Hand-over note: visit to a dealer in racing-drone parts

The dealer wants its own frame for a 5-inch FPV racing quadcopter, to sell to club pilots who build and repair their own machines. It is a true X with 220 mm between opposite motors. A small live-video camera and its 5 V supply come fitted. Volume is 2,000 a year.

**The builder adds**
- Motors: 28 mm across, 28 g, M3 screws on the 16 x 19 mm pattern, 8 N thrust each.
- Propellers: 127 mm, blades 15 to 30 mm above the motor's seat.
- Electronics: M3 on a 30.5 mm square, up to 22 mm tall.
- Battery: three or four cells (11.1 to 16.8 V), 190 g, 75 x 32 x 36 mm, XT60 plug, 20 mm straps.
- An SMA antenna, and a video transmitter drawing 0.35 A at 5 V.
- An action camera up to 120 g, looking up 25 to 35 degrees when the frame is level.

Take-off mass is 0.7 kg at most.

**The dealer has chosen the live camera**
It is 21 x 24 mm, 11 mm deep and 12 g, draws 0.12 A, and has two M2 threads in one flat side. Pilots must be able to set its tilt from 0 to at least 40 degrees.

**Targets**
- Frame with live camera and supply: 180 g at most.
- Height without battery and action camera: 95 mm at most, for the race bag.
- A broken arm is changed at the field with hand tools, and the electronics stay in.
- Dry-weather flying over grass, with frequent crashes.
- The dealer's purple shows on the frame.
- Works cost about 35 euros. Price comes before the last bit of stiffness.

**Our side**
We are a general light-goods maker with machining, sheet metal, plastics, printing, cutting and electronics assembly, and the usual merchants for sheet, bar, fasteners and components.

## Design

**What the thrust asks of the structure**

Four motors at 8 N lift 0.7 kg, so at full throttle everything on board feels 32 / 0.7 = 46 N per kilogram. The battery then presses with 0.19 x 46 = 8.7 N and the action camera with 5.5 N. These are small loads. The arms, the propeller clearance and the crashes matter more.

With 220 mm across the diagonal, neighbouring motors stand 155.6 mm apart and their propellers clear each other by 28.6 mm. The same circles leave only a narrow waist for the body at nose and tail, and that fixes most of its width.

**Arms that come off in the field**

A one-piece X is the simplest frame, but one broken arm scraps it and means stripping out the electronics. It also takes a 187 x 187 mm blank, 350 cm², where four separate arms of about 107 x 29 mm take 124 cm². I choose separate arms, clamped between a main plate above and an X plate below, each 2 mm thick.

Three M3 bolts in a triangle hold each arm. Thrust acts 67 mm outside the outer pair, and the inner bolt is 14 mm inside it, so the couple is 8 x 67 / 14, about 38 N. That is easy for M3. The root is forked round the electronics' screw: the screw clamps solid material, yet the arm slides out once its own bolts are off. A key reaches the inner bolts from above, just outside the top plate's edge. One arm outline, turned over for two corners, serves all four.

For material I weigh carbon-epoxy against phenolic laminate. The cost aim decides for phenolic, which is cut on the same router with carbide tools. At 4 mm the weakest section is 20.9 mm wide less a 3.05 mm hole, and carries 8 x 68 N·mm: 546 / 47.6 = 11.5 MPa, against roughly 100 MPa for the laminate. Stiffness is the weak side. Taking 7 GPa, the arm's own bending lets the motor rise about 1.2 mm at full throttle. A 3 mm arm would rise more than twice as far, so 4 mm stays.

The bolt holes are reamed to 3.05 mm because the bolts also locate the arm. I estimate that a motor can still stray toward nose or tail by 0.4 mm on full-size bolts and about 1 mm on the thinnest, so each arm is pressed away from that end while it is tightened.

Each arm stands on an 8 mm foam pad. The lock nuts reach 6 mm below the arms, so they stay 2 mm off the ground.

**Two roof levels**

The electronics need 22 mm, so I set the top plate 25 mm above the main plate on six standoffs. The battery straps to it, between the plug's opening at the tail and the cradle: 82 mm of room for a 75 mm pack. The pack goes against the cradle: its lowest 1.5 mm stand at blade height, and there its rear corners clear the propellers by 3.4 mm, but against the plug by only 1.2 mm. The blades hold the plate's tail to 12 mm each side of the middle, too narrow for the XT60 plug's screws, so the plug sits further forward, where the plate widens.

The action camera could ride above the battery, but a cradle there would top out near 40 + 36 + 35 = 111 mm. It goes on the nose, where the frame is 82.7 mm high.

The live camera, swinging through its tilt, reaches 24.9 mm above the main plate. Under a flat roof that leaves 0.1 mm. So a separate nose deck sits higher, on two 32.5 mm standoffs in front and on two 6 mm spacers over the top plate behind. Its edge overhangs the propeller circles by 0.8 mm, but it is 34.5 mm above the arms and the highest blade runs at 30.

Both roof plates are 1.5 mm phenolic with openings to save mass. The pillars are 5 mm aluminium, turned and anodised; the standoffs are tapped at both ends and the spacers drilled through. The standoffs and spacers carry the purple. All the pillars together weigh about 11 g; in steel they would add 20 g.

**A cradle from flat sheet**

A moulded cradle needs a tool of its own. Two routed 2 mm cheeks do not, and they share the other plates' process. Their right-angled seat leans the camera 30 degrees up. Each cheek has two hooks that drop through slots in the deck and wedge under it at 1 in 8 when pushed forward, so a nose-on crash tightens them. Two posts and a small web tie the cheeks together. A bent aluminium foot, bolted to the deck, clamps their rear ends. Its slots give 0.9 mm each way, which takes up a deck 0.1 mm over or under size.

**Live camera and its supply on one plate**

One upright plate crosses the nose, tabbed into main plate and deck. It is 0.08 mm taller than the standoffs beside it, so their screws clamp it. The camera hangs on its back by an M2 screw with two disc springs that pull 80 N. Even at the pivot hole's edge, friction gives 0.2 x 80 x 1.1 = 18 N·mm. The camera's own weight in a full climb asks 0.55 N x 2 mm, about 1 N·mm. A set screw in an arc slot ends the tilt at 0 and 45 degrees.

Fixed by its flat side, the camera looks out to the right. Two side plates would let it look ahead, but the supply would then need another place. One is enough, as both threads are in one side: the plate must be turned to run fore and aft beside the camera, and the supply moved in behind it. The room, and the view past deck and standoffs at full tilt, have to be worked out.

The supply is to be a small step-down board rated 0.6 A at 5 V, where camera and transmitter take 0.47 A. So far the model's board carries only its socket and the camera's lead. It sits in a two-part ABS case taped to the front of the plate. At 2,000 a year a mould pays better than printing, if it opens straight: the vents are notches open to the seam, so no slides are needed. Dry-weather use allows open vents. The case wall steps round the left nose standoff, which passes outside.

The camera's three-core lead goes through a collar in the plate. Its free loop is 25 mm and full tilt uses 20. The builder's wires pass through a cross-shaped opening, about 17 mm across, in the middle of the main plate.

**Building and mending**

The arms go on the X plate, then come the main plate, twelve M3 x 12 bolts and their lock nuts. The standoffs follow, screwed from below with threadlocker. The nose plate, already carrying camera and supply, drops into its slots. Then come the top plate, the spacers and the deck with its finished cradle, and the pads last. The roof's screws have only a nylon patch, so they come out without turning the standoffs. Screws, nuts, springs, camera and connectors are bought.

**Check against the brief**

- 220 mm true X, motor pattern, 30.5 mm square, XT60, SMA and strap slots: met. The motors' slots take screws 6.4 to 9.7 mm out, where the pattern needs 8 and 9.5. The 15.8 x 8.2 mm plug has a 16.2 x 8.6 mm opening, the 6.35 mm antenna socket a 6.5 mm hole, and the 20 mm straps have 22 mm slots.
- 127 mm propellers: met at rest, but tight, and not safely met in flight at the nose. On thin bolts, an arm that isn't pressed away from nose or tail as it is tightened can stray about 1 mm. At full throttle the arm's bending leans the propeller about 0.6 mm further in, which is to be tested. A gap of 1.2 mm would let a blade strike and break: 1.2 - 1 - 0.6 = -0.4 mm. So the top plate and the standoffs under it keep at least 2.2 mm, which leaves 0.6 mm. The battery keeps that gap only if it is strapped against the cradle; against the plug a blade could cut it. The instructions have to say so, but a crash can shift a strapped pack, so the top plate also needs a stop behind it, which isn't in the model yet. The nose misses this: its standoffs have 1.3 mm, and 1.3 - 1 - 0.6 = -0.3 mm, so there the gap holds only if the arm is pressed. Camera, camera plate and supply have 1.6 mm or more. The nose needs 2.2 mm too, but the supply's case leaves its standoffs no room to move in; their place has to be worked out with the camera's. Propellers of 5.1 inches do not fit.
- Height 95 mm: met, 82.7 mm.
- Mass 180 g: 162 g estimated with carbon-epoxy sheet, and phenolic is lighter; to be weighed. With motors, battery and action camera that makes 584 g, which leaves 116 g for the rest of the 0.7 kg.
- Electronics 22 mm tall: met, with 25 mm clear, less about 2 mm where a battery strap runs under the plate.
- Action camera at 25 to 35 degrees: met, 30.
- Live camera tilt to 40 degrees: missed in use. The range is 45, but it tilts a view to the right, not the view ahead.
- 5 V supply: not shown. The load is within the intended rating, but the converter, for 11.1 to 16.8 V, has still to be designed; its temperature in the case is to be tested.
- Arm change with the electronics in place: met, with three arm bolts and the motor's four screws; the electronics' screw is eased, not removed, if it grips the root.
- Purple: met.
- Crashes: missed by the supply, the rest to be tested. The supply's case stands 3.5 mm ahead of the deck and will not survive a hard nose-on hit there.
- Cost: not costed, so the 35 euros are unproven; parts, work and the mould's share have to be added up before release. Phenolic sheet, one arm outline, a flat-sheet cradle and a mould without slides serve it.

Besides the close blades at the nose and the exposed supply, a miss and a weakness remain. The live camera gives no view ahead, which a racing pilot flies by. And phenolic arms are soft: motor and arm resonate below 100 Hz, where a flight controller is at work. I expect serious racing to need the same outlines cut from carbon-epoxy, at a higher cost. That choice is open: the dealer has to make it before release, from a flight test of phenolic arms and a price for carbon ones.

**Sideways view, exposed supply, close blades**

The model that follows still has all three, the blades being too close at the nose, and to a battery that has slid back. It can't be released before they have their room at the nose, the battery has its stop, the supply has its converter and the camera looks ahead; the supply and the nose standoffs move in the same step as the camera.

design.py (build123d, millimetres) builds the pieces and their assembly, and ends with product, the parts list, where each made piece names the folder of its shop programs. Its other words: bodies: what moves as one, the first standing still; joins: how the copies of a body hold; joints: a tree, each at 0 in the pose drawn; holds_by: the pair that keeps a setting, or hand, or load; stops: copies that meet at the end of a range; cables: drawn only; order: each copy with the way it comes from, and how far; show: about six seconds of the product at work; in_place: wound, tied or threaded where it sits; carries: the load of its use; yearly: how many are made in a year; spec: the ratings, loads, sizes and flows of such a product; tools: tool points with their payload.

FILE: design.py
"""220 mm true-X FPV racing frame for 5-inch propellers, with its nose camera and the camera's power module.

The frame is sold without motors, propellers, flight controller and battery. x is forward, y left, z up.
"""
from math import copysign, cos, degrees, radians, sin, sqrt, tan

from build123d import *


LAMINATE = "phenolic laminate"

# Sheets and levels
ARM_T, CLAMP_T, ROOF_T, CHEEK_T, WEB_T = 4, 2, 1.5, 2, 1.5
PAD_T, STANDOFF_L, SPACER_L = 8, 25, 6
NOSE_STANDOFF_L = STANDOFF_L + ROOF_T + SPACER_L
ARM_Z = PAD_T
X_PLATE_Z = ARM_Z - CLAMP_T
MAIN_Z = ARM_Z + ARM_T
BAY_Z = MAIN_Z + CLAMP_T
TOP_Z = BAY_Z + STANDOFF_L
DECK_Z = BAY_Z + NOSE_STANDOFF_L
CRADLE_Z = DECK_Z + ROOF_T

# Threads, fits and reliefs
M3, M3_CORE, M3_CLEAR, M3_PITCH = 3, 2.5, 3.2, 0.5
M2, M2_CLEAR, M2_PITCH = 2, 2.2, 0.4
M3_CLOSE = 3.05  # reamed, so that the bolts locate the arms; each arm is pressed away from the nose or tail while its bolts are tightened
PLAY, FIT = 0.2, 0.1  # room round a moulding, and by how much a slot is wider than the sheet that stands in it
NIP = 0.08  # an upright plate is so much larger than the pillars beside it, whose screws then clamp it
RELIEF_R, TAB_LEAD_IN = 0.8, 0.4  # the router's relief at the root of a tab, and the round at its tip

# Arm: u runs out from the frame's centre, v across. Outlines are corners (u or x, v or y, radius).
MOTOR_R, ARM_ANGLE = 110, 45
ROOT_U = 17.5
ARM_HALF = [(ROOT_U, 3.5, 1), (31, 11.1, 1.5),  # the forked root, which packs the clamp plates at the stack's screws
            (95.5, 7.2, 4), (100.3, 14.6, 4), (120.5, 12.2, 4.5), (127, 0, 18)]
ARM_BOLTS = [(29, 0), (41.7, 6.8), (45, -6.8)]
SHAFT_HOLE_D = 7.5
MOTOR_SLOT_IN, MOTOR_SLOT_OUT = 6.4, 9.7  # M3 motor screws on the 16 x 19 mm pattern, either way round
PAD_L, PAD_W, PAD_CORNER, PAD_AT = 31, 14.5, 7, 77

# Clamp plates
STACK = 30.5
WAIST, LOBE_TIP = (3.5, 20, 1.5), (24.3, 39.2, 1.5)
X_QUARTER = [(19.5, 3.3, 2), (43, 28.2, 1.5), LOBE_TIP, WAIST]
MAIN_LOBE = [(65, 16, 120), (48.7, 17.2, 1.5), (42, 28.7, 3), LOBE_TIP, WAIST]
MAIN_NOSE, MAIN_TAIL = [(83.5, 0, 45), (81.4, 13.5, 3)], [(-79.6, 13.5, 3), (-82.2, 0, 40)]
CROSS_FLAT, CROSS_REACH, CROSS_WAIST = 5, 9, 5.8  # the cross-shaped wire opening in the middle
TAIL_CROSS_X, TAIL_CROSS_SCALE = -67.3, 0.83
OCTAGONS = [(-52, 0, 5.2), (-40.8, 8, 5.2), (-26.5, 0, 7.2), (26.5, 0, 7.2), (41.7, 8, 5.2), (58, 0, 6.2)]  # x, y to each side, radius
TIE_SLOT_X, TIE_SLOT_Y, TIE_SLOT_L, TIE_SLOT_W = -59.7, 12, 17.5, 1.6
WINDOW_CORNER, OCTAGON_CORNER = 1.1, 3

# Standoffs
# A 127 mm propeller clears the nose standoffs by 1.3 mm, camera, camera plate and power module by 1.6 mm or more,
# and the top plate, its screws and the other standoffs by 2.2 mm or more.
TAIL_X, MID_X, NOSE_X, TAIL_Y, MID_Y, NOSE_Y = -75.8, 40.5, 78.7, 9.1, 19.3, 10.5
TAIL_POSTS = [(TAIL_X, -TAIL_Y), (TAIL_X, TAIL_Y)]
REAR_POSTS = [(-MID_X, -MID_Y), (-MID_X, MID_Y)]
FRONT_POSTS = [(MID_X, -MID_Y), (MID_X, MID_Y)]
NOSE_POSTS = [(NOSE_X, -NOSE_Y), (NOSE_X, NOSE_Y)]
PILLAR_D, PILLAR_CHAMFER = 5, 0.2
THREAD_DEPTH, DRILL_DEPTH, DRILL_POINT = 7.5, 9, 140

# Top plate
EAR_R, TOP_HALF_W, TOP_WING_W = 3.6, 19.2, 21.2
EAR_TIP = MID_Y + EAR_R * sqrt(2)  # where an ear's two 45 degree flanks meet
TOP_HALF = [(40, 7, 4), (MID_X + EAR_R, 12, 3),  # the front edge under the nose deck
            (MID_X + EAR_R, MID_Y + EAR_R * tan(radians(67.5)), EAR_R), (MID_X - EAR_TIP + TOP_HALF_W, TOP_HALF_W, 4),
            (18, TOP_HALF_W, 2), (16, TOP_WING_W, 2), (-14, TOP_WING_W, 2), (-16, TOP_HALF_W, 2),
            (EAR_TIP - TOP_HALF_W - MID_X, TOP_HALF_W, 4), (-MID_X, EAR_TIP, EAR_R), (17.4 - EAR_TIP - MID_X, 17.4, 3),
            (-70, 12, 60), (-80.2, 12, 1), (-82.6, 0, 40)]  # the tail, hollowed along the propeller circles
RING_AT, RING_R, RING_BLEND, SMA_D = (-81.6, 3.5), 6.2, 1.5, 6.5  # SMA antenna socket, 1/4-36; the plate fits either way up
XT60_X, XT60_W, XT60_L, XT60_HOLE_Y, XT60_HOLE_D = -63, 8.6, 16.2, 10.7, 2.5  # XT60 battery plug, 15.8 x 8.2 at most
XT60_SIDE = [(XT60_W / 2, -XT60_L / 2, RELIEF_R), (XT60_W / 2, XT60_L / 2, 2.5)]  # its square end lies to the right, its chamfered end to the left
HEX_X, HEX_PITCH, HEX_COUNT, HEX_R, SMALL_HEX_R, SMALL_HEX_Y = -26.5, 27.7, 3, 8.4, 5.2, 6.5
STRAP_SLOT_W = 2.2
STRAP_SLOTS = [(-27.2, 13.8, 22), (1.8, 16.8, 22), (28.5, 13.8, 16)]  # x, y, length

# Nose deck
DECK_REAR, DECK_FRONT, DECK_HALF_W, NOTCH_X, NOTCH_Y = 23, 83.2, 18.7, 74.7, 6.6
DECK_HALF = [(NOTCH_X, NOTCH_Y, 2), (DECK_FRONT, NOTCH_Y, 2.5), (DECK_FRONT, 14.2, 4.3), (66, 15.9, 150),
             (MID_X + EAR_TIP - 16.8, 16.8, 5), (MID_X, EAR_TIP, EAR_R), (MID_X - EAR_TIP + DECK_HALF_W, DECK_HALF_W, 3),
             (DECK_REAR, DECK_HALF_W, 4)]
DECK_WINDOW_X, DECK_WINDOW_L, DECK_WINDOW_W, DECK_WINDOW_CORNER = 45, 25, 12, 4

# Cradle: x as on the frame, heights from the deck
CRADLE_W, SEAT_ANGLE, SEAT_X, SEAT_H, CHEEK_FRONT, HORN_R = 20, 30, 46.2, 3.5, 68.5, 3.3
HORN_TIP = SEAT_H + (SEAT_X - DECK_REAR) / tan(radians(SEAT_ANGLE))
LIP_TIP = SEAT_H + (CHEEK_FRONT - SEAT_X) * tan(radians(SEAT_ANGLE))
HORN_POST = (DECK_REAR + HORN_R, HORN_TIP - HORN_R / tan(radians(SEAT_ANGLE / 2)))
LIP_POST = (63.7, 8.3)
ANCHOR_AT, CORD_HOLE_AT, CORD_HOLE_D = (28.7, 7), (59, 5), 2.5  # for the builder's camera strap, bolted by its eyelet at the rear and tied at the front
M3_WASHER_D, M3_WASHER_T = 7, 0.5
HOOK_XS, HOOK_SLOT_L = (39, 63), 11.8  # where each cheek's hooks bear under the deck, at the front of their slots
HOOK_HEEL, HOOK_THROAT, HOOK_TOE, HOOK_H, HOOK_SLOPE, HOOK_R = 6.6, 2.6, 3, 4.2, 1 / 8, 0.55  # from there; a self-locking wedge
FOOT_T, FOOT_L, FOOT_H, FOOT_CORNER, FOOT_BOLT_Y = 1, 11, 11.5, 2, 4.3  # the channel that bolts the cheeks to the deck
FOOT_SLOT_L = 5  # the wedges' travel on a deck 0.1 mm over or under size
FOOT_BOLTS = [(ANCHOR_AT[0], -FOOT_BOLT_Y), (ANCHOR_AT[0], FOOT_BOLT_Y)]
WEB_H = LIP_POST[1] - PILLAR_D / 2
WEB_TAB_W = 8
WEB_WINDOW_Y, WEB_WINDOW_L, WEB_WINDOW_H = 4.5, 6.5, 2

# Camera plate: y as on the frame, heights from the bay's floor
CAMERA_PLATE_X, CAMERA_PLATE_W = 72, 25.4
FOOT_TAB_Y, HEAD_TAB_Y, TAB_W = 6.8, 5, 5.6
LEAD_SLOT_Y, LEAD_SLOT_H, LEAD_SLOT_L, LEAD_SLOT_W = 6, 28, 4.5, 2  # for cable ties
PIVOT_Y, PIVOT_H, STOP_R, STOP_SLOT_W, TILT = -10.3, 11.3, 6, 2.3, 45  # tilt pivot, and the arc of the camera's stop pin
PIVOT_Z = BAY_Z + PIVOT_H

# Camera, about its tilt axis; the lens looks to -y. At every tilt it clears blades that run 15 mm or more above the arm.
CAMERA_W, CAMERA_H, CAMERA_D, CAMERA_FRONT, CAMERA_CORNER, CAMERA_EDGE = 21, 24, 7, -2.7, 2, 1.2
LENS_RISE, LENS_D, BARREL_D, BEZEL_D, LENS_SUNK, LENS_RIM = 1.5, 8, 12, 16.4, 1.6, 2
PANEL_W, PANEL_H, PANEL_SUNK, LABEL_W, LABEL_H, LABEL_DROP, FACE_SCREW_AT, FACE_SCREW_D = 17.8, 20.8, 0.3, 14, 1.2, 9.3, (-7.3, 8.7), 2
CAMERA_THREAD, PIVOT_L, STOP_L, M2_WASHER_D, M2_WASHER_T = 4.5, 6, 5, 5, 0.3  # the friction pivot
DISC_T, DISC_FREE, DISC_H = 0.25, 0.4, 0.3  # its two disc springs, each free and as fitted
HUMP_W, HUMP_H, HUMP_D = 13, 12, 4  # swings clear of the floor and the supply plug
PLUG_W, PLUG_L, PLUG_OUT, PLUG_IN, PLUG_PITCH = 3.2, 5.5, 1.5, 2.5, 1.25  # Molex PicoBlade, three poles
CAMERA_MID = -CAMERA_W / 2
CAMERA_BACK = CAMERA_FRONT + CAMERA_D + HUMP_D
PLUG_AT, LEAD_LOOP = Vector(CAMERA_MID - 3, CAMERA_BACK, 3.5), (5, 8.5, -4)  # the camera's socket, and from there to the bend of its lead's loop
CAMERA_AT = Vector(CAMERA_PLATE_X - WEB_T / 2, PIVOT_Y, PIVOT_Z)

# Power module, about the middle of its seam
CASE_D, CASE_W, BASE_H, LID_H, CASE_CORNER, CASE_EDGE, WALL, DRAFT = 13.5, 19.6, 11, 10.5, 2.2, 1.2, 1.5, 1
SHUT_OFF = 3  # the lean of the vented front and of the collar's end, where the mould's core shuts on its cavity
CASE_Y, SEAM_H = 2.5, 16
TAPE_YS, TAPE_W, TAPE_H, TAPE_T = (-2.7, 8.8), 3, 17, 0.5  # two strips of foam tape between case and camera plate
CASE_AT = Vector(CAMERA_PLATE_X + WEB_T / 2 + TAPE_T + CASE_D / 2, CASE_Y, BAY_Z + SEAM_H)
FORK_X, FORK_Y, FORK_W = NOSE_X - CASE_AT.X, NOSE_Y - CASE_Y, PILLAR_D + 3 * PLAY  # the left nose standoff passes outside, in this walled recess
FORK_WALL, FORK_CORNER, THICK_WALL, ROOM_CORNER, INSIDE_R = 1.2, 1.2, 2, 0.7, 0.4  # the front and the ends have the thick wall
ROOM_BACK, ROOM_FRONT, ROOM_END = WALL - CASE_D / 2, CASE_D / 2 - THICK_WALL, CASE_W / 2 - THICK_WALL
ROOM_STEP_X, ROOM_STEP_Y = FORK_X + FORK_W / 2 + FORK_WALL, FORK_Y - FORK_W / 2 - FORK_WALL
ROOM = [(ROOM_BACK, -ROOM_END, ROOM_CORNER), (ROOM_FRONT, -ROOM_END, ROOM_CORNER), (ROOM_FRONT, ROOM_END, ROOM_CORNER),
        (ROOM_STEP_X, ROOM_END, ROOM_CORNER), (ROOM_STEP_X, ROOM_STEP_Y, FORK_CORNER + FORK_WALL), (ROOM_BACK, ROOM_STEP_Y, ROOM_CORNER)]
VENT_Y, VENT_COUNT, VENT_PITCH, VENT_W, BASE_VENT_H, LID_VENT_H = 1.4, 6, 2.25, 1.2, 7, 2.5
LAMP_Y, LAMP_Z, LAMP_WINDOW_W = -6.4, -2.2, 1.2
COLLAR_Y, COLLAR_W, BASE_COLLAR_H, LID_COLLAR_H, COLLAR_L, COLLAR_WALL = 0.8, 7.4, 9.6, 7.7, 1.8, 1.1  # keys into the camera plate and passes the leads
COLLAR_END = -CASE_D / 2 - COLLAR_L
RIB_T, SADDLE_PITCH, SADDLE_W, SADDLE_H = 1, 5.5, 2.5, 1.5  # saddles that back the board's edges
TONGUE_T, TONGUE_L, TONGUE_H = 1, 8.4, 1  # the stepped joint that locates the lid and is cemented
BOARD_W, BOARD_H, BOARD_T, BOARD_CORNER = 11.2, 18.2, 0.8, 1
BOARD_BACK, BOARD_Y = ROOM_BACK + ROOM_CORNER, (ROOM_STEP_Y - ROOM_END) / 2
BOARD_AT = CASE_AT + Vector(BOARD_BACK, BOARD_Y, WALL - BASE_H + BOARD_H / 2)
SEAM_ON_BOARD = CASE_AT.Z - BOARD_AT.Z
LEAD_AT, LEAD_PITCH, LEAD_HOLE_D, LEAD_D = (4.3, 2.2), 1.9, 0.9, 0.8  # the camera lead's three holes in the board
LEAD_HOLES = [(LEAD_AT[0], LEAD_AT[1] + k * LEAD_PITCH) for k in range(3)]
SOCKET_AT, SOCKET_W, SOCKET_L, SOCKET_H = (2.65, -3.6), 4.25, 8.25, 4.05  # JST GH, four poles
POTTING_Z = 0.6  # the bead's lower edge, just above the socket


def outline(corners):
    """A flat shape from its corners (x, y, radius)."""
    with BuildSketch() as shape:
        Polygon(*[corner[:2] for corner in corners], align=None)
        for x, y, radius in corners:
            if radius:
                fillet(shape.vertices().sort_by_distance((x, y, 0))[0], radius)
    return shape.sketch


def both_sides(half):
    """Corners of the +y half, and their mirror images."""
    return half + [(x, -y, radius) for x, y, radius in reversed(half) if y]


def other_end(corners):
    return [(-x, y, radius) for x, y, radius in reversed(corners)]


def on_arms(u, v):
    """A point of the arm, on each of the four arms."""
    turn = radians(ARM_ANGLE)
    x, y = u * cos(turn) - v * sin(turn), u * sin(turn) + v * cos(turn)
    return [(x, -y), (-x, -y), (-x, y), (x, y)]


def window(sides, radius, corner=WINDOW_CORNER):
    """A hexagonal or octagonal lightening hole with routed corners."""
    with BuildSketch() as shape:
        RegularPolygon(radius, sides)
        fillet(shape.vertices(), corner)
    return shape.sketch


def wire_cross(size=1):
    """A cross-shaped opening with hollow flanks."""
    flat, reach, waist = CROSS_FLAT * size, CROSS_REACH * size, CROSS_WAIST * size
    with BuildSketch() as shape:
        with BuildLine():
            for quarter in range(4):
                a, b, c, d = [Vector(*p).rotate(Axis.Z, 90 * quarter) for p in ((reach, -flat), (waist, 0), (reach, flat), (flat, reach))]
                ThreePointArc(a, b, c)
                Line(c, d)
        make_face()
        fillet(shape.vertices(), WINDOW_CORNER)
    return shape.sketch


def mortise(tab_w):
    """The round-ended slot, along y, for a tab of the thin upright plates."""
    with BuildSketch() as shape:
        SlotCenterToCenter(tab_w - 5 * FIT, WEB_T + FIT, rotation=90)
    return shape.sketch


CLAMP_BOLTS = [place for bolt in ARM_BOLTS for place in on_arms(*bolt)]


def make_arm():
    """One outline serves all four corners; two arms are turned over. With its three bolts out, an arm slides off the stack's screw."""
    with BuildPart() as arm:
        extrude(outline(both_sides(ARM_HALF)), ARM_T, dir=(0, 0, 1))
        with BuildSketch():
            with Locations((MOTOR_R, 0)):
                Circle(SHAFT_HOLE_D / 2)
                with PolarLocations((MOTOR_SLOT_IN + MOTOR_SLOT_OUT) / 2, 4, start_angle=45):
                    SlotCenterToCenter(MOTOR_SLOT_OUT - MOTOR_SLOT_IN, M3_CLEAR)
            SlotCenterPoint((ROOT_U, 0), (STACK / sqrt(2), 0), M3_CLEAR)
        extrude(amount=ARM_T, mode=Mode.SUBTRACT)
        fillet(arm.edges().filter_by(Axis.Z).sort_by_distance((ROOT_U, 0, 0))[:2], 2 * TAB_LEAD_IN)
        with Locations(*ARM_BOLTS):
            Hole(M3_CLOSE / 2)
    return arm.part


def make_x_plate():
    with BuildPart() as plate:
        extrude(outline(both_sides(X_QUARTER + other_end(X_QUARTER))), CLAMP_T, dir=(0, 0, 1))
        extrude(wire_cross(), CLAMP_T, mode=Mode.SUBTRACT)
        with Locations(*CLAMP_BOLTS):
            Hole(M3_CLOSE / 2)
        with GridLocations(STACK, STACK, 2, 2):
            Hole(M3_CLEAR / 2)
    return plate.part


def make_main_plate():
    with BuildPart() as plate:
        extrude(outline(both_sides(MAIN_NOSE + MAIN_LOBE + other_end(MAIN_LOBE) + MAIN_TAIL)), CLAMP_T, dir=(0, 0, 1))
        with BuildSketch():
            add(wire_cross())
            add(Pos(TAIL_CROSS_X, 0) * wire_cross(TAIL_CROSS_SCALE))
            for x, y, radius in OCTAGONS:
                with Locations((x, 0)), GridLocations(0, 2 * y, 1, 2 if y else 1):
                    add(window(8, radius, OCTAGON_CORNER))
            for side in (-1, 1):
                add(Pos(CAMERA_PLATE_X, side * FOOT_TAB_Y) * mortise(TAB_W))
                with Locations((TIE_SLOT_X, side * TIE_SLOT_Y)):  # for the receiver's cable ties
                    SlotOverall(TIE_SLOT_L, TIE_SLOT_W)
        extrude(amount=CLAMP_T, mode=Mode.SUBTRACT)
        with Locations(*CLAMP_BOLTS):
            Hole(M3_CLOSE / 2)
        with Locations(*TAIL_POSTS, *REAR_POSTS, *FRONT_POSTS, *NOSE_POSTS):
            Hole(M3_CLEAR / 2)
        with GridLocations(STACK, STACK, 2, 2):
            Hole(M3_CLEAR / 2)
    return plate.part


def make_top_plate():
    with BuildPart() as plate:
        with BuildSketch() as blank:
            add(outline(both_sides(TOP_HALF)))
            with Locations(RING_AT):
                Circle(RING_R)
            fillet([v for v in blank.vertices() if abs((Vector(v) - Vector(RING_AT)).length - RING_R) < 1e-4], RING_BLEND)
        extrude(amount=ROOF_T)
        with BuildSketch():
            with Locations(RING_AT):
                Circle(SMA_D / 2)
            add(Pos(XT60_X, 0) * outline(XT60_SIDE + other_end(XT60_SIDE)))
            for k in range(HEX_COUNT):  # the last large hexagon lies under the nose deck
                add(Pos(HEX_X + k * HEX_PITCH, 0) * window(6, HEX_R))
            for side in (-1, 1):
                for k in range(HEX_COUNT - 1):
                    add(Pos(HEX_X + (k + 0.5) * HEX_PITCH, side * SMALL_HEX_Y) * window(6, SMALL_HEX_R))
                for x, y, length in STRAP_SLOTS:
                    with Locations((x, side * y)):
                        SlotOverall(length, STRAP_SLOT_W)
        extrude(amount=ROOF_T, mode=Mode.SUBTRACT)
        with Locations(*TAIL_POSTS, *REAR_POSTS, *FRONT_POSTS):
            Hole(M3_CLEAR / 2)
        with Locations((XT60_X, -XT60_HOLE_Y), (XT60_X, XT60_HOLE_Y)):
            Hole(XT60_HOLE_D / 2)
    return plate.part


def make_nose_deck():
    """The cheeks' hooks drop through the four long slots, which the cheeks then cover."""
    with BuildPart() as deck:
        extrude(outline(both_sides(DECK_HALF)), ROOF_T, dir=(0, 0, 1))
        with BuildSketch():
            with Locations((DECK_WINDOW_X, 0)):
                RectangleRounded(DECK_WINDOW_L, DECK_WINDOW_W, DECK_WINDOW_CORNER)
            add(Pos(LIP_POST[0], 0) * mortise(WEB_TAB_W))
            for side in (-1, 1):
                add(Pos(CAMERA_PLATE_X, side * HEAD_TAB_Y) * mortise(TAB_W))
                with Locations(*[(x - HOOK_SLOT_L / 2, side * (CRADLE_W + CHEEK_T) / 2) for x in HOOK_XS]):
                    RectangleRounded(HOOK_SLOT_L, CHEEK_T + FIT, HOOK_R)
        extrude(amount=ROOF_T, mode=Mode.SUBTRACT)
        with Locations(*FRONT_POSTS, *NOSE_POSTS, *FOOT_BOLTS):
            Hole(M3_CLEAR / 2)
    return deck.part


def hook(x):
    """Corners of a hook under the cheek. Its toe points forward, and its ramp meets the deck's underside at x."""
    ramp = lambda along: (x + along, -ROOF_T - along * HOOK_SLOPE)
    return [(x - HOOK_HEEL, 0, HOOK_R), (x - HOOK_HEEL, -HOOK_H, 2 * TAB_LEAD_IN), (x + HOOK_TOE, -HOOK_H, 2 * TAB_LEAD_IN),
            (*ramp(HOOK_TOE), TAB_LEAD_IN), (*ramp(-HOOK_THROAT), HOOK_R), (x - HOOK_THROAT, 0, HOOK_R)]


def make_cheek():
    """The action camera leans in the right-angled seat, 30 degrees nose up. Pushed forward, the hooks wedge the cheek down on the deck."""
    hooks = [corner for x in HOOK_XS for corner in hook(x)]
    with BuildPart() as cheek:
        extrude(outline([(DECK_REAR, 0, 0.5), *hooks, (CHEEK_FRONT, 0, 0.5), (CHEEK_FRONT, LIP_TIP, 1), (SEAT_X, SEAT_H, RELIEF_R),
                         (DECK_REAR, HORN_TIP, HORN_R)]), CHEEK_T, dir=(0, 0, 1))
        with Locations(HORN_POST, LIP_POST, ANCHOR_AT):
            Hole(M3_CLEAR / 2)
        with Locations(CORD_HOLE_AT):
            Hole(CORD_HOLE_D / 2)
    return cheek.part


def make_cradle_foot():
    """A channel that is bolted to the deck. The anchor screws clamp both cheeks to its slotted legs, once their hooks are wedged tight."""
    outer, inner = CRADLE_W / 2, CRADLE_W / 2 - FOOT_T
    half = [(outer, 0, 2 * FOOT_T), (outer, FOOT_H, 0), (inner, FOOT_H, 0), (inner, FOOT_T, FOOT_T)]
    with BuildPart() as foot:
        extrude(Plane.YZ * outline(half + other_end(half)), FOOT_L / 2, both=True)
        fillet(foot.edges().filter_by(Axis.Y).group_by(Axis.Z)[-1], FOOT_CORNER)
        with BuildSketch(Plane.XZ):
            with Locations((0, ANCHOR_AT[1])):
                SlotOverall(FOOT_SLOT_L, M3_CLEAR)
        extrude(amount=outer, both=True, mode=Mode.SUBTRACT)
        with GridLocations(0, 2 * FOOT_BOLT_Y, 1, 2):
            Hole(M3_CLEAR / 2)
    return foot.part


def make_cradle_web():
    """Stands in the deck under the front post, whose screws clamp it between the cheeks."""
    with BuildPart() as web:
        with BuildSketch():
            Rectangle(CRADLE_W + NIP, WEB_H, align=(Align.CENTER, Align.MIN))
            RectangleRounded(WEB_TAB_W, 2 * ROOF_T, TAB_LEAD_IN)
            with GridLocations(WEB_TAB_W + 2 * RELIEF_R, 0, 2, 1):
                Circle(RELIEF_R, mode=Mode.SUBTRACT)
            with Locations((-WEB_WINDOW_Y, (WEB_H + RELIEF_R) / 2), (WEB_WINDOW_Y, (WEB_H + RELIEF_R) / 2)):
                RectangleRounded(WEB_WINDOW_L, WEB_WINDOW_H, RELIEF_R, mode=Mode.SUBTRACT)
        extrude(amount=WEB_T)
    return web.part


def make_camera_plate():
    """Upright across the nose, clamped by its shoulders between main plate and deck. The camera hangs on its back, the power module on its front."""
    short = degrees((STOP_SLOT_W - M2) / 2 / STOP_R)  # the stop pin meets the slot's ends at both ends of the tilt
    with BuildPart() as plate:
        with BuildSketch():
            with Locations((0, NOSE_STANDOFF_L / 2)):
                RectangleRounded(CAMERA_PLATE_W, NOSE_STANDOFF_L + NIP, 0.5)
            for tab_y, level, length in ((FOOT_TAB_Y, -NIP / 2, CLAMP_T), (HEAD_TAB_Y, NOSE_STANDOFF_L + NIP / 2, ROOF_T)):
                with Locations((-tab_y, level), (tab_y, level)):
                    RectangleRounded(TAB_W, 2 * length - NIP, TAB_LEAD_IN)
                    with GridLocations(TAB_W + 2 * RELIEF_R, 0, 2, 1):
                        Circle(RELIEF_R, mode=Mode.SUBTRACT)
        extrude(amount=WEB_T)
        with BuildSketch():
            with Locations((CASE_Y + COLLAR_Y, SEAM_H + (LID_COLLAR_H - BASE_COLLAR_H) / 2)):
                RectangleRounded(COLLAR_W + PLAY, BASE_COLLAR_H + LID_COLLAR_H + PLAY, COLLAR_WALL)
            with Locations((-LEAD_SLOT_Y, LEAD_SLOT_H), (LEAD_SLOT_Y, LEAD_SLOT_H)):
                SlotOverall(LEAD_SLOT_L, LEAD_SLOT_W, rotation=90)
            with BuildLine(mode=Mode.PRIVATE) as swing:
                CenterArc((PIVOT_Y, PIVOT_H), STOP_R, 90 - TILT + short, TILT - 2 * short)
            SlotArc(swing.edge(), STOP_SLOT_W)
        extrude(amount=WEB_T, mode=Mode.SUBTRACT)
        with Locations((PIVOT_Y, PIVOT_H)):
            Hole(M2_CLEAR / 2)
    return plate.part


def tapped_pillar(length):
    """A round pillar on z = 0 with an M3 thread in each end."""
    point = M3_CORE / 2 / tan(radians(DRILL_POINT / 2))
    with BuildPart() as pillar:
        Cylinder(PILLAR_D / 2, length, align=(Align.CENTER, Align.CENTER, Align.MIN))
        chamfer(pillar.edges().filter_by(GeomType.CIRCLE), PILLAR_CHAMFER)
        with BuildSketch(Plane.XZ):
            Polygon((0, 0), (M3 / 2 + PILLAR_CHAMFER, 0), (M3 / 2, PILLAR_CHAMFER), (M3 / 2, THREAD_DEPTH), (M3_CORE / 2, THREAD_DEPTH),
                    (M3_CORE / 2, DRILL_DEPTH), (0, DRILL_DEPTH + point), align=None)
        bore = revolve(axis=Axis.Z, mode=Mode.PRIVATE)
        add(bore, mode=Mode.SUBTRACT)
        mirror(bore, Plane.XY.offset(length / 2), mode=Mode.SUBTRACT)
    return pillar.part


def make_standoff():
    return tapped_pillar(STANDOFF_L)


def make_nose_standoff():
    return tapped_pillar(NOSE_STANDOFF_L)


def make_cradle_post():
    return tapped_pillar(CRADLE_W)


def make_deck_spacer():
    with BuildPart() as spacer:
        Cylinder(PILLAR_D / 2, SPACER_L, align=(Align.CENTER, Align.CENTER, Align.MIN))
        chamfer(spacer.edges().filter_by(GeomType.CIRCLE), PILLAR_CHAMFER)
        Hole(M3_CLEAR / 2)
    return spacer.part


def make_landing_pad():
    with BuildPart() as pad:
        with BuildSketch():
            RectangleRounded(PAD_L, PAD_W, PAD_CORNER)
        extrude(amount=PAD_T)
    return pad.part


def notch(width, depth, corner, x, y):
    """A drafted, round-cornered shape that is open to the seam, drawn across the case at x and centred on y."""
    end = width / 2 - abs(depth) * tan(radians(DRAFT))
    return Plane.YZ.offset(x) * outline([(y + width / 2, 0, 0), (y + end, depth, corner), (y - end, depth, corner), (y - width / 2, 0, 0)])


def collar_opening(collar_h):
    return notch(COLLAR_W - 2 * COLLAR_WALL, collar_h - copysign(COLLAR_WALL, collar_h), 0.3, COLLAR_END, COLLAR_Y)


def shut_off(x, height):
    """A plane that crosses the seam at x, faces the case's middle and leans in toward the half's end."""
    lean = radians(SHUT_OFF)
    return Plane((x, 0, 0), z_dir=(-copysign(cos(lean), x), 0, -copysign(sin(lean), height)))


def case_outside(height, collar_h):
    """The outer shape of one half of the power module's case, from the seam at z = 0 to z = height."""
    with BuildPart() as half:
        with BuildSketch():
            Rectangle(CASE_D, CASE_W)
        extrude(amount=height, taper=DRAFT)
        split(bisect_by=shut_off(CASE_D / 2, height))
        fillet(half.edges().group_by(Axis.Z)[1], CASE_CORNER)
        fillet(half.edges().filter_by_position(Axis.Z, height, height), CASE_EDGE)
        extrude(notch(COLLAR_W, collar_h, COLLAR_WALL + PLAY, COLLAR_END, COLLAR_Y), COLLAR_L + WALL, dir=(1, 0, 0))
        split(bisect_by=shut_off(COLLAR_END, height))
        with BuildSketch():
            with Locations((FORK_X, FORK_Y + FORK_W / 2)):
                RectangleRounded(FORK_W, 2 * FORK_W, FORK_CORNER)
        extrude(amount=height, taper=-DRAFT, mode=Mode.SUBTRACT)
    return half.part


def case_half(height, collar_h, vent_h):
    """The shell, whose wall runs round the standoff's recess, with its vents, the opening in its collar and two saddles for the board."""
    floor = height - copysign(WALL, height)
    with BuildPart() as half:
        add(case_outside(height, collar_h))
        room = extrude(outline(ROOM), floor, taper=DRAFT, mode=Mode.PRIVATE)
        add(room.solid().fillet(INSIDE_R, room.edges().filter_by_position(Axis.Z, floor, floor)), mode=Mode.SUBTRACT)
        extrude(collar_opening(collar_h), COLLAR_L + 2 * WALL, dir=(1, 0, 0), mode=Mode.SUBTRACT)
        for k in range(VENT_COUNT):
            vent = notch(VENT_W, vent_h, 0.3, CASE_D / 2, VENT_Y + (k - (VENT_COUNT - 1) / 2) * VENT_PITCH)
            extrude(vent, THICK_WALL + ROOM_CORNER, dir=(-1, 0, 0), mode=Mode.SUBTRACT)
        with BuildSketch(Plane.XY.offset(floor)):
            with Locations((BOARD_BACK + BOARD_T + RIB_T / 2, BOARD_Y)), GridLocations(0, SADDLE_PITCH, 1, 2):
                Rectangle(RIB_T, SADDLE_W)
        extrude(amount=-copysign(SADDLE_H, height), taper=2 * DRAFT)
    return half.part


def tongue():
    """The inner half of the seam along both end walls; on the left it stops at the recess's wall."""
    with BuildSketch() as strip:
        with GridLocations(0, 2 * ROOM_END + TONGUE_T, 1, 2):
            Rectangle(TONGUE_L, TONGUE_T)
        with Locations((ROOM_STEP_X, 0)):
            Rectangle(CASE_D, CASE_W, align=(Align.MAX, Align.MIN), mode=Mode.SUBTRACT)
    return strip.sketch


def make_case_base():
    with BuildPart() as base:
        add(case_half(-BASE_H, -BASE_COLLAR_H, -BASE_VENT_H))
        lamp_window = notch(LAMP_WINDOW_W, LAMP_Z - LAMP_WINDOW_W / 2, 0.5, CASE_D / 2, LAMP_Y)
        extrude(lamp_window, THICK_WALL + ROOM_CORNER, dir=(-1, 0, 0), mode=Mode.SUBTRACT)
        extrude(tongue(), TONGUE_H, dir=(0, 0, 1))
    return base.part


def make_case_lid():
    with BuildPart() as lid:
        add(case_half(LID_H, LID_COLLAR_H, LID_VENT_H))
        with BuildSketch():
            offset(tongue(), PLAY / 2, kind=Kind.INTERSECTION)
        extrude(amount=TONGUE_H, mode=Mode.SUBTRACT)
    return lid.part


def make_mounting_tape():
    """A strip of double-sided foam tape beside the collar: it sticks the case to the camera plate."""
    with BuildPart() as tape:
        with BuildSketch():
            RectangleRounded(TAPE_W, TAPE_H, TAPE_T)
        extrude(amount=TAPE_T)
    return tape.part


def make_power_board():
    """Steps the flight battery down to 5 V for the camera and a video transmitter"""
    with BuildPart() as board:
        with BuildSketch():
            RectangleRounded(BOARD_W, BOARD_H, BOARD_CORNER)
        extrude(amount=BOARD_T)
        with Locations(*LEAD_HOLES):
            Hole(LEAD_HOLE_D / 2)
    return board.part


def make_supply_socket():
    with BuildPart() as socket:
        Box(SOCKET_W, SOCKET_L, SOCKET_H, align=(Align.CENTER, Align.CENTER, Align.MAX))
        with BuildSketch(Plane.XY.offset(-SOCKET_H)):
            with Locations((-0.4, 0)):
                Rectangle(2.4, SOCKET_L - 1.6)
            with Locations((1.2, 0)):
                Rectangle(1, 2.5)  # the plug's latch, which keys it
        extrude(amount=3, mode=Mode.SUBTRACT)
    return socket.part


def make_lead_potting():
    """A bead of flexible adhesive that shuts the lid's collar: it grips the lead ahead of its solder joints and fixes the board in the case."""
    with BuildPart() as bead:
        extrude(collar_opening(LID_COLLAR_H), BOARD_BACK - COLLAR_END, dir=(1, 0, 0))
        split(bisect_by=Plane.XY.offset(POTTING_Z))
        split(bisect_by=shut_off(COLLAR_END, LID_H))
        with Locations(Plane.YZ.offset(BOARD_BACK)), Locations((BOARD_Y, -SEAM_ON_BOARD)), Locations(*LEAD_HOLES):
            Hole(LEAD_D / 2)
    return bead.part


def make_camera():
    """Its whole flat side is the friction face."""
    front = Plane.XZ.offset(-CAMERA_FRONT).shift_origin((CAMERA_MID, CAMERA_FRONT, LENS_RISE))
    back = front.offset(CAMERA_FRONT - CAMERA_BACK)
    with BuildPart() as camera:
        with BuildSketch(front):
            RectangleRounded(CAMERA_W, CAMERA_H, CAMERA_CORNER)
        extrude(amount=-CAMERA_D)
        fillet(camera.faces().filter_by(Axis.Y).edges(), CAMERA_EDGE)
        with BuildSketch(back):
            RectangleRounded(HUMP_W, HUMP_H, CAMERA_CORNER)
        extrude(amount=HUMP_D)
        with BuildSketch(Plane.XZ.offset(-CAMERA_BACK)):
            with Locations((PLUG_AT.X, PLUG_AT.Z)):
                Rectangle(PLUG_W - 0.04, PLUG_L)
        extrude(amount=PLUG_IN, mode=Mode.SUBTRACT)
        with BuildSketch(front):  # sunk face panel, round the bezel and the screw's head
            RectangleRounded(PANEL_W, PANEL_H, 0.8)
            Circle(BEZEL_D / 2, mode=Mode.SUBTRACT)
            with Locations(FACE_SCREW_AT):
                Circle(FACE_SCREW_D / 2, mode=Mode.SUBTRACT)
        extrude(amount=-PANEL_SUNK, mode=Mode.SUBTRACT)
        with BuildSketch(front):  # ring groove in the bezel, the screw's socket and the label field
            Circle(BEZEL_D / 2 - 0.7)
            Circle(BEZEL_D / 2 - 1.2, mode=Mode.SUBTRACT)
            with Locations(FACE_SCREW_AT):
                RegularPolygon(FACE_SCREW_D / 4, 6)
            with Locations((0, -LABEL_DROP)):
                RectangleRounded(LABEL_W, LABEL_H, PANEL_SUNK)
        extrude(amount=-2 * PANEL_SUNK, mode=Mode.SUBTRACT)
        with Locations(front):
            CounterSinkHole(LENS_D / 2, BARREL_D / 2, LENS_SUNK + LENS_RIM, 110)
        with Locations(Plane.YZ), Locations((0, 0), (0, STOP_R)):
            Hole(M2 / 2, CAMERA_THREAD)
    return camera.part


def make_camera_lens():
    """The front glass, on z = 0."""
    with BuildPart() as lens:
        with BuildSketch(Plane.XZ):
            with BuildLine():
                Polyline((0, 3.4), (0, 0), (LENS_D / 2, 0), (LENS_D / 2, LENS_RIM))
                TangentArc((0, 3.4), (LENS_D / 2, LENS_RIM), tangent=(1, 0))
            make_face()
        revolve(axis=Axis.Z)
    return lens.part


def make_camera_plug():
    with BuildPart() as plug:
        with Locations((0, -PLUG_IN, 0)):
            Box(PLUG_W, PLUG_IN + PLUG_OUT, PLUG_L, align=(Align.CENTER, Align.MIN, Align.CENTER))
    return plug.part


def shank(d, length):
    """Corners (r, z, radius) of a screw's shank, from the axis at its tip up to z = 0."""
    return [(0, -length, 0), (0.38 * d, -length, 0), (d / 2, 0.12 * d - length, 0), (d / 2, 0, 0)]


def socket_screw(d, length, head, socket_af, socket_depth):
    """head: corners (r, z, radius) from under its rim to the middle of its crown."""
    with BuildPart() as screw:
        revolve(Plane.XZ * outline(shank(d, length) + head), Axis.Z)
        with BuildSketch(Plane.XY.offset(head[-1][1])):
            RegularPolygon(socket_af / 2, 6, major_radius=False)
        extrude(amount=-socket_depth, mode=Mode.SUBTRACT)
    return screw.part


def make_button_screw(length):
    """ISO 7380 M3"""
    return socket_screw(M3, length, [(2.85, 0, 0), (2.85, 0.25, 0), (2.3, 1.25, 2.6), (1.2, 1.65, 0), (0, 1.65, 0)], 2, 1.1)


def make_stop_pin():
    """ISO 4026 M2 set screw"""
    return socket_screw(M2, STOP_L, [(0, 0, 0)], 0.9, 1.5)


def hexagon(flats, height):
    """A hexagon on z = 0 with its corners chamfered."""
    r, rim, cut = flats / 2, 0.6 * flats, 0.07 * flats
    with BuildPart() as prism:
        with BuildSketch():
            RegularPolygon(r, 6, major_radius=False)
        extrude(amount=height)
        revolve(Plane.XZ * outline([(0, 0, 0), (r, 0, 0), (rim, cut, 0), (rim, height - cut, 0), (r, height, 0), (0, height, 0)]), Axis.Z, mode=Mode.INTERSECT)
    return prism.part


def make_pivot_screw():
    """ISO 4017 M2, which turns with the camera. A 4 mm spanner sets it from the right side; undone, it lets the camera come off aft."""
    with BuildPart() as screw:
        add(hexagon(4, 1.4))
        revolve(Plane.XZ * outline(shank(M2, PIVOT_L) + [(0, 0, 0)]), Axis.Z)
    return screw.part


def hex_nut(collar=0):
    height = 2.4
    with BuildPart() as nut:
        add(hexagon(5.5, height))
        if collar:
            with BuildSketch(Plane.XY.offset(height)):
                Circle(2.6)
            extrude(amount=collar)
            fillet(nut.edges().group_by(Axis.Z)[-1], 0.5)
        Hole(M3 / 2)
    return nut.part


def make_lock_nut():
    """ISO 10511 M3"""
    return hex_nut(1.6)


def make_anchor_nut():
    """ISO 4032 M3"""
    return hex_nut()


def flat_washer(bore, outside, thickness):
    with BuildPart() as washer:
        Cylinder(outside / 2, thickness, align=(Align.CENTER, Align.CENTER, Align.MIN))
        Hole(bore / 2)
    return washer.part


def make_friction_washer():
    """ISO 7089 M2: it keeps the disc springs off the laminate."""
    return flat_washer(M2_CLEAR, M2_WASHER_D, M2_WASHER_T)


def make_disc_spring():
    """As fitted. A pair, rim to rim, draws the camera against its plate with 80 N over 0.2 mm of travel, which takes up creep and wear."""
    bore, rim = M2_CLEAR / 2, M2_WASHER_D / 2
    with BuildPart() as spring:
        with BuildSketch(Plane.XZ):
            Polygon((bore, 0), (rim, DISC_H - DISC_T), (rim, DISC_H), (bore, DISC_T), align=None)
        revolve(axis=Axis.Z)
    return spring.part


def make_anchor_washer():
    """ISO 7089 M3: the screw leaves 1.6 mm under the inner one for the strap's eyelet, with the nut full."""
    return flat_washer(M3_CLEAR, M3_WASHER_D, M3_WASHER_T)


def at(places, z, turned_over=False):
    return [Location((x, y, z), (180 * turned_over, 0, 0)) for x, y in places]


def across(place, y):
    """At a place on the cheeks, with z pointing outward on the side of y."""
    return Location((place[0], y, CRADLE_Z + place[1]), (90 if y < 0 else -90, 0, 0))


def upright(x, z):
    """For a thin plate that stands across the frame, centred on x."""
    return Plane.YZ.offset(x - WEB_T / 2).location * Pos(0, z)

if __name__ == "__main__":
    arm, pad, cheek = make_arm(), make_landing_pad(), make_cheek()
    standoff, nose_standoff, spacer, post = make_standoff(), make_nose_standoff(), make_deck_spacer(), make_cradle_post()
    arm_bolt, screw, deck_screw = [make_button_screw(length) for length in (12, 8, 14)]
    lock_nut, anchor_nut, anchor_washer = make_lock_nut(), make_anchor_nut(), make_anchor_washer()
    disc_spring, tape = make_disc_spring(), make_mounting_tape()
    face_up, face_down = Pos(0, 0, ARM_Z), Location((0, 0, MAIN_Z), (180, 0, 0))
    corners = [Rot(0, 0, ARM_ANGLE + 90 * k) for k in (-1, -2, 1, 0)]  # front right, rear right, rear left, front left
    outside, inside = CRADLE_W / 2 + CHEEK_T, CRADLE_W / 2
    on_cheeks = [across(ANCHOR_AT, side * outside) for side in (-1, 1)]
    on_legs = [across(ANCHOR_AT, side * (inside - FOOT_T)) * Rot(180, 0, 0) for side in (-1, 1)]
    on_board = Plane.YZ.offset(BOARD_AT.X).location * Pos(BOARD_AT.Y, BOARD_AT.Z)
    on_pivot = Location(CAMERA_AT + (WEB_T, 0, 0), (0, 90, 0))
    under_head = on_pivot * Pos(0, 0, M2_WASHER_T + 2 * DISC_H)
    lens_seat = CAMERA_AT + (CAMERA_MID, CAMERA_FRONT + LENS_SUNK + LENS_RIM, LENS_RISE)
    assembly = Compound(children=[
        Pos(0, 0, MAIN_Z) * make_main_plate(),  # Main plate-1
        Pos(0, 0, X_PLATE_Z) * make_x_plate(),  # X plate-1
        *[corner * side * arm for corner, side in zip(corners, (face_down, face_up) * 2)],  # Arm
        *[corner * Pos(PAD_AT, 0) * pad for corner in corners],  # Landing pad
        *[place * arm_bolt for place in at(CLAMP_BOLTS, BAY_Z)],  # Arm bolt
        *[place * lock_nut for place in at(CLAMP_BOLTS, X_PLATE_Z, True)],  # Lock nut
        *[place * standoff for place in at(TAIL_POSTS + REAR_POSTS + FRONT_POSTS, BAY_Z)],  # Standoff
        *[place * nose_standoff for place in at(NOSE_POSTS, BAY_Z)],  # Nose standoff
        *[place * screw for place in at(TAIL_POSTS + REAR_POSTS + FRONT_POSTS + NOSE_POSTS, MAIN_Z, True)],  # Standoff screw
        Pos(0, 0, TOP_Z) * make_top_plate(),  # Top plate-1
        *[place * screw for place in at(TAIL_POSTS + REAR_POSTS, TOP_Z + ROOF_T) + at(NOSE_POSTS, CRADLE_Z)],  # Standoff screw
        *[place * spacer for place in at(FRONT_POSTS, TOP_Z + ROOF_T)],  # Deck spacer
        Pos(0, 0, DECK_Z) * make_nose_deck(),  # Nose deck-1
        *[place * deck_screw for place in at(FRONT_POSTS, CRADLE_Z)],  # Deck screw
        *[Location((0, y, CRADLE_Z), (90, 0, 0)) * cheek for y in (-inside, outside)],  # Cheek
        upright(LIP_POST[0], CRADLE_Z) * make_cradle_web(),  # Cradle web-1
        *[across(place, inside) * Pos(0, 0, -CRADLE_W) * post for place in (HORN_POST, LIP_POST)],  # Cradle post
        *[across(place, y) * screw for y in (-outside, outside) for place in (HORN_POST, LIP_POST)],  # Cradle screw
        Pos(ANCHOR_AT[0], 0, CRADLE_Z) * make_cradle_foot(),  # Cradle foot-1
        *[place * screw for place in at(FOOT_BOLTS, CRADLE_Z + FOOT_T)],  # Cradle screw
        *[place * lock_nut for place in at(FOOT_BOLTS, DECK_Z, True)],  # Lock nut
        *[place * anchor_washer for place in on_legs + on_cheeks],  # Strap anchor washer
        *[place * Pos(0, 0, M3_WASHER_T) * screw for place in on_cheeks],  # Strap anchor screw
        *[place * Pos(0, 0, M3_WASHER_T) * anchor_nut for place in on_legs],  # Strap anchor nut
        upright(CAMERA_PLATE_X, BAY_Z) * make_camera_plate(),  # Camera plate-1
        Location(CAMERA_AT) * make_camera(),  # Camera-1
        Location(lens_seat, (90, 0, 0)) * make_camera_lens(),  # Camera lens-1
        Location(CAMERA_AT + PLUG_AT) * make_camera_plug(),  # Camera plug-1
        Location(CAMERA_AT + (WEB_T - PLAY, 0, STOP_R), (0, 90, 0)) * make_stop_pin(),  # Stop pin-1
        on_pivot * make_friction_washer(),  # Friction washer-1
        *[place * disc_spring for place in (on_pivot * Pos(0, 0, M2_WASHER_T), under_head * Rot(180, 0, 0))],  # Disc spring
        under_head * make_pivot_screw(),  # Pivot screw-1
        Location(CASE_AT) * make_case_base(),  # Case base-1
        Location(CASE_AT) * make_case_lid(),  # Case lid-1
        on_board * make_power_board(),  # Power board-1
        on_board * Pos(*SOCKET_AT) * make_supply_socket(),  # Supply socket-1
        Location(CASE_AT) * make_lead_potting(),  # Lead potting-1
        *[Plane.YZ.offset(CAMERA_PLATE_X + WEB_T / 2).location * Pos(y, CASE_AT.Z) * tape for y in TAPE_YS],  # Mounting tape
    ])


def copies(name, first, last=None):
    return [f"{name}-{k}" for k in range(first, (last or first) + 1)]


def put(names, way, travel):
    return {"put": names, "from": way, "travel": travel}


def threadlocked(screws, nuts):
    """Medium-strength threadlocker, against the motors' vibration; a key still undoes the screw."""
    return [[screw, nut, "glue"] for screw, nut in zip(screws, nuts)]


def routed(folder, colour="#47484c"):
    return {"folder": folder, "material": LAMINATE, "finish": f"{colour} plastic"}


def turned(folder, colour):
    return {"folder": folder, "material": "aluminium 6061-T6", "finish": f"{colour} anodised aluminium"}


def camera_wire(k, colour):
    """One core of the camera's lead. Its loop hangs free: 25 mm, of which full tilt needs 20."""
    plug = CAMERA_AT + PLUG_AT + (0, PLUG_OUT, (k - 1) * PLUG_PITCH)
    hole = BOARD_AT + (0, *LEAD_HOLES[k])
    return {"d": LEAD_D, "finish": f"{colour} rubber", "through": [
        ["camera", list(plug), [0, 1, 0]],
        ["frame", list(plug + LEAD_LOOP), [1, 0, 0]],
        ["frame", [CAMERA_AT.X, hole.Y, hole.Z], [1, 0, 0]],
        ["frame", list(hole), [1, 0, 0]]]}


UP, DOWN, FORE, AFT, LEFT, RIGHT = [0, 0, 1], [0, 0, -1], [1, 0, 0], [-1, 0, 0], [0, 1, 0], [0, -1, 0]
CAMERA = "FPV camera 5 V 0.6 W, composite video, two M2 brass inserts in its side"
THRUST = 8  # newtons from one 2205 motor with a 5-inch propeller
TAKE_OFF_KG, BATTERY_KG, ACTION_CAMERA_KG = 0.7, 0.19, 0.12
CLIMB = 4 * THRUST / TAKE_OFF_KG  # newtons on each kilogram at full throttle

product = {
    "name": "220 mm FPV racing quadcopter frame",
    "yearly": 2000,
    "pieces": {
        "Main plate": routed("main_plate"),
        "X plate": routed("x_plate"),
        "Arm": routed("arm"),
        "Top plate": routed("top_plate"),
        "Nose deck": routed("nose_deck"),
        "Cheek": routed("cheek", "#34333d"),
        "Cradle web": routed("cradle_web", "#34333d"),
        "Camera plate": routed("camera_plate"),
        "Standoff": turned("standoff", "#9a35c8"),
        "Nose standoff": turned("nose_standoff", "#9a35c8"),
        "Deck spacer": turned("deck_spacer", "#9a35c8"),
        "Cradle post": turned("cradle_post", "#8b8b94"),
        "Cradle foot": {"folder": "cradle_foot", "material": "aluminium 5052-H32", "finish": "#34333d anodised aluminium"},
        "Landing pad": {"folder": "landing_pad", "material": "foam", "finish": "black foam"},
        "Mounting tape": {"folder": "mounting_tape", "material": "foam", "finish": "black foam"},
        "Case base": {"folder": "case_base", "material": "ABS", "finish": "#2b2b2f plastic"},
        "Case lid": {"folder": "case_lid", "material": "ABS", "finish": "#2b2b2f plastic"},
        "Power board": {"folder": "power_board", "material": "FR4"},
        "Arm bolt": {"bought": "ISO7380 M3x12", "finish": "blackened steel"},
        "Lock nut": {"bought": "ISO10511 M3", "finish": "blackened steel"},
        "Standoff screw": {"bought": "ISO7380 M3x8", "finish": "blackened steel"},  # with a nylon locking patch
        "Deck screw": {"bought": "ISO7380 M3x14", "finish": "blackened steel"},  # with a nylon locking patch
        "Cradle screw": {"bought": "ISO7380 M3x8", "finish": "blackened steel"},
        "Strap anchor screw": {"bought": "ISO7380 M3x8", "finish": "blackened steel"},
        "Strap anchor washer": {"bought": "ISO7089 M3", "finish": "zinc steel"},
        "Strap anchor nut": {"bought": "ISO4032 M3", "finish": "zinc steel"},
        "Pivot screw": {"bought": "ISO4017 M2x6", "finish": "blackened steel"},
        "Stop pin": {"bought": "ISO4026 M2x5", "finish": "blackened steel"},
        "Friction washer": {"bought": "ISO7089 M2", "finish": "blackened steel"},
        "Disc spring": {"bought": f"disc spring {M2_WASHER_D} x {M2_CLEAR} x {DISC_T}, free height {DISC_FREE}, 80 N at {DISC_H}",
                        "material": "stainless spring steel 301", "finish": "stainless steel"},
        "Camera": {"bought": CAMERA, "material": "ABS", "finish": "#242427 plastic", "grams": 11,
                   "threads": [{"male": False, "d": M2, "pitch": M2_PITCH, "from": [0, 0, z], "to": [-CAMERA_THREAD, 0, z]} for z in (0, STOP_R)]},
        "Camera lens": {"bought": CAMERA, "material": "glass", "finish": "#0d0f1c plastic", "grams": 1},
        "Camera plug": {"bought": "Molex PicoBlade plug 51021-0300, 3 poles, 1 A", "material": "PA6", "finish": "black plastic", "grams": 0.1},
        "Lead potting": {"bought": "flexible polyurethane adhesive", "material": "TPU", "finish": "black rubber", "grams": 0.1},  # TPU stands for the cured adhesive
        "Supply socket": {"bought": "JST GH socket BM04B-GHS-TBT, 4 poles, 50 V 1 A", "material": "PA6", "finish": "white plastic", "grams": 0.2},
    },
    "bodies": {"frame": ["Main plate-1"], "camera": ["Camera-1", "Camera lens-1", "Camera plug-1", "Pivot screw-1", "Stop pin-1"]},
    "joins": [
        *[[f"Landing pad-{k}", f"Arm-{k}", "glue"] for k in range(1, 5)],
        ["Case lid-1", "Case base-1", "glue"],  # solvent cement
        *[[tape, other, "glue"] for tape in copies("Mounting tape", 1, 2) for other in ("Camera plate-1", "Case base-1", "Case lid-1")],
        *[["Lead potting-1", other, "glue"] for other in ("Power board-1", "Case lid-1")],
        ["Supply socket-1", "Power board-1", "solder"],
        ["Camera plug-1", "Camera-1", "press"],
        *threadlocked(["Pivot screw-1", "Stop pin-1"], 2 * ["Camera-1"]),  # a non-curing grade, which is safe beside ABS and holds again after each setting
        # Only the standoffs' lower screws are threadlocked, so the roof's screws come out without turning the standoffs.
        *threadlocked(copies("Standoff screw", 1, 8), copies("Standoff", 1, 6) + copies("Nose standoff", 1, 2)),
        *threadlocked(copies("Cradle screw", 1, 4), 2 * copies("Cradle post", 1, 2)),
        *threadlocked(copies("Strap anchor screw", 1, 2), copies("Strap anchor nut", 1, 2)),
    ],
    "joints": [{"name": "camera tilt", "type": "hinge", "on": "frame", "moves": "camera", "at": list(CAMERA_AT), "axis": AFT,
                "range": [0, TILT], "holds_by": ["Camera plate-1", "Camera-1"]}],
    "stops": [{"joint": "camera tilt", "at": angle, "between": ["Stop pin-1", "Camera plate-1"]} for angle in (0, TILT)],
    # Battery rail: 11.1 to 16.8 V, 0.25 A, from the builder's three- or four-cell pack to pins 1 and 2 of the supply socket.
    # 5 V rail: the power board's step-down converter, rated 0.6 A in its case. It feeds the camera (0.12 A) by the red and black cores,
    # and the builder's video transmitter (0.35 A) at pin 3. The yellow core brings the camera's video to pin 4.
    # There are no motors, brakes or stop button: the pilot pulls the battery plug.
    "cables": [camera_wire(k, colour) for k, colour in enumerate(("red", "black", "yellow"))],
    "order": [
        put(["X plate-1"], UP, 10),
        put(copies("Arm", 1, 4), UP, 10),
        put(["Main plate-1"], UP, 10),
        put(copies("Arm bolt", 1, 12), UP, 15),
        put(copies("Lock nut", 1, 12), DOWN, 8),
        put(copies("Standoff", 1, 6) + copies("Nose standoff", 1, 2), UP, 10),
        put(copies("Standoff screw", 1, 8), DOWN, 15),
        {"group": "power module", "steps": [
            put(["Case base-1"], UP, 10),
            {"group": "board", "steps": [put(["Power board-1"], UP, 10), put(["Supply socket-1"], AFT, 10)]},
            put(["@board"], UP, 25),
            put(["Case lid-1"], UP, 15),
            {"put": ["Lead potting-1"], "in_place": "poured"},
            put(copies("Mounting tape", 1, 2), AFT, 10)]},
        {"group": "camera", "steps": [put(["Camera-1", "Camera lens-1"], UP, 10), put(["Stop pin-1"], FORE, 10)]},
        {"group": "nose", "steps": [
            put(["Camera plate-1"], UP, 10),
            put(["@camera"], AFT, 10),
            put(["Friction washer-1"], FORE, 10),
            put(["Disc spring-1"], FORE, 10),
            put(["Disc spring-2"], FORE, 10),
            put(["Pivot screw-1"], FORE, 10),
            put(["@power module"], FORE, 10),
            put(["Camera plug-1"], LEFT, 10)]},  # on the module's lead, which has come through the plate with the collar
        put(["@nose"], UP, 40),
        put(["Top plate-1"], UP, 15),
        put(copies("Standoff screw", 9, 12), UP, 12),
        put(copies("Deck spacer", 1, 2), UP, 10),
        {"group": "cradle", "steps": [
            put(["Nose deck-1"], UP, 10),
            put(["Cradle foot-1"], UP, 10),
            put(copies("Cradle screw", 5, 6), UP, 20),
            put(copies("Lock nut", 13, 14), DOWN, 8),
            {"put": copies("Cheek", 1, 2), "path": [[-HOOK_TOE - RELIEF_R, 0, 0], [0, 0, 20]]},  # down through the slots, then forward until tight
            put(["Cradle web-1"], UP, 20),
            put(copies("Cradle post", 1, 2), UP, 15),
            put(["Strap anchor washer-3"], RIGHT, 6),
            put(["Strap anchor washer-4"], LEFT, 6),
            put([*copies("Cradle screw", 1, 2), "Strap anchor screw-1"], RIGHT, 15),
            put([*copies("Cradle screw", 3, 4), "Strap anchor screw-2"], LEFT, 15),
            put(["Strap anchor washer-1"], LEFT, 6),
            put(["Strap anchor nut-1"], LEFT, 5),
            put(["Strap anchor washer-2"], RIGHT, 6),
            put(["Strap anchor nut-2"], RIGHT, 5)]},
        put(["@cradle"], UP, 15),
        put([*copies("Deck screw", 1, 2), *copies("Standoff screw", 13, 14)], UP, 18),
        put(copies("Landing pad", 1, 4), DOWN, 10),
    ],
    "show": [{"light": True, "seconds": 0.8}, {"move": {"camera tilt": TILT}, "seconds": 2}, {"move": {"camera tilt": 20}, "seconds": 1.6},
             {"move": {"camera tilt": 0}, "seconds": 1.6}],
    "tools": [{"on": "Cheek-1", "at": [SEAT_X, 0, CRADLE_Z + SEAT_H], "payload_kg": ACTION_CAMERA_KG}],
    "carries": [{"on": ["Top plate-1"], "newtons": BATTERY_KG * CLIMB}, {"on": copies("Cheek", 1, 2), "newtons": ACTION_CAMERA_KG * CLIMB}],  # in a full climb
    "spec": {
        "grams": 162,
        "size": [187, 187, None],
        "volts": 14.8,
        "mates": [["Main plate-1", "holes 30.5"], ["X plate-1", "holes 30.5"]],
        "loads": [{"on": f"Arm-{k}", "newtons": THRUST, "way": UP, "at": [x, y, MAIN_Z]} for k, (x, y) in enumerate(on_arms(MOTOR_R, 0), 1)],
    },
}
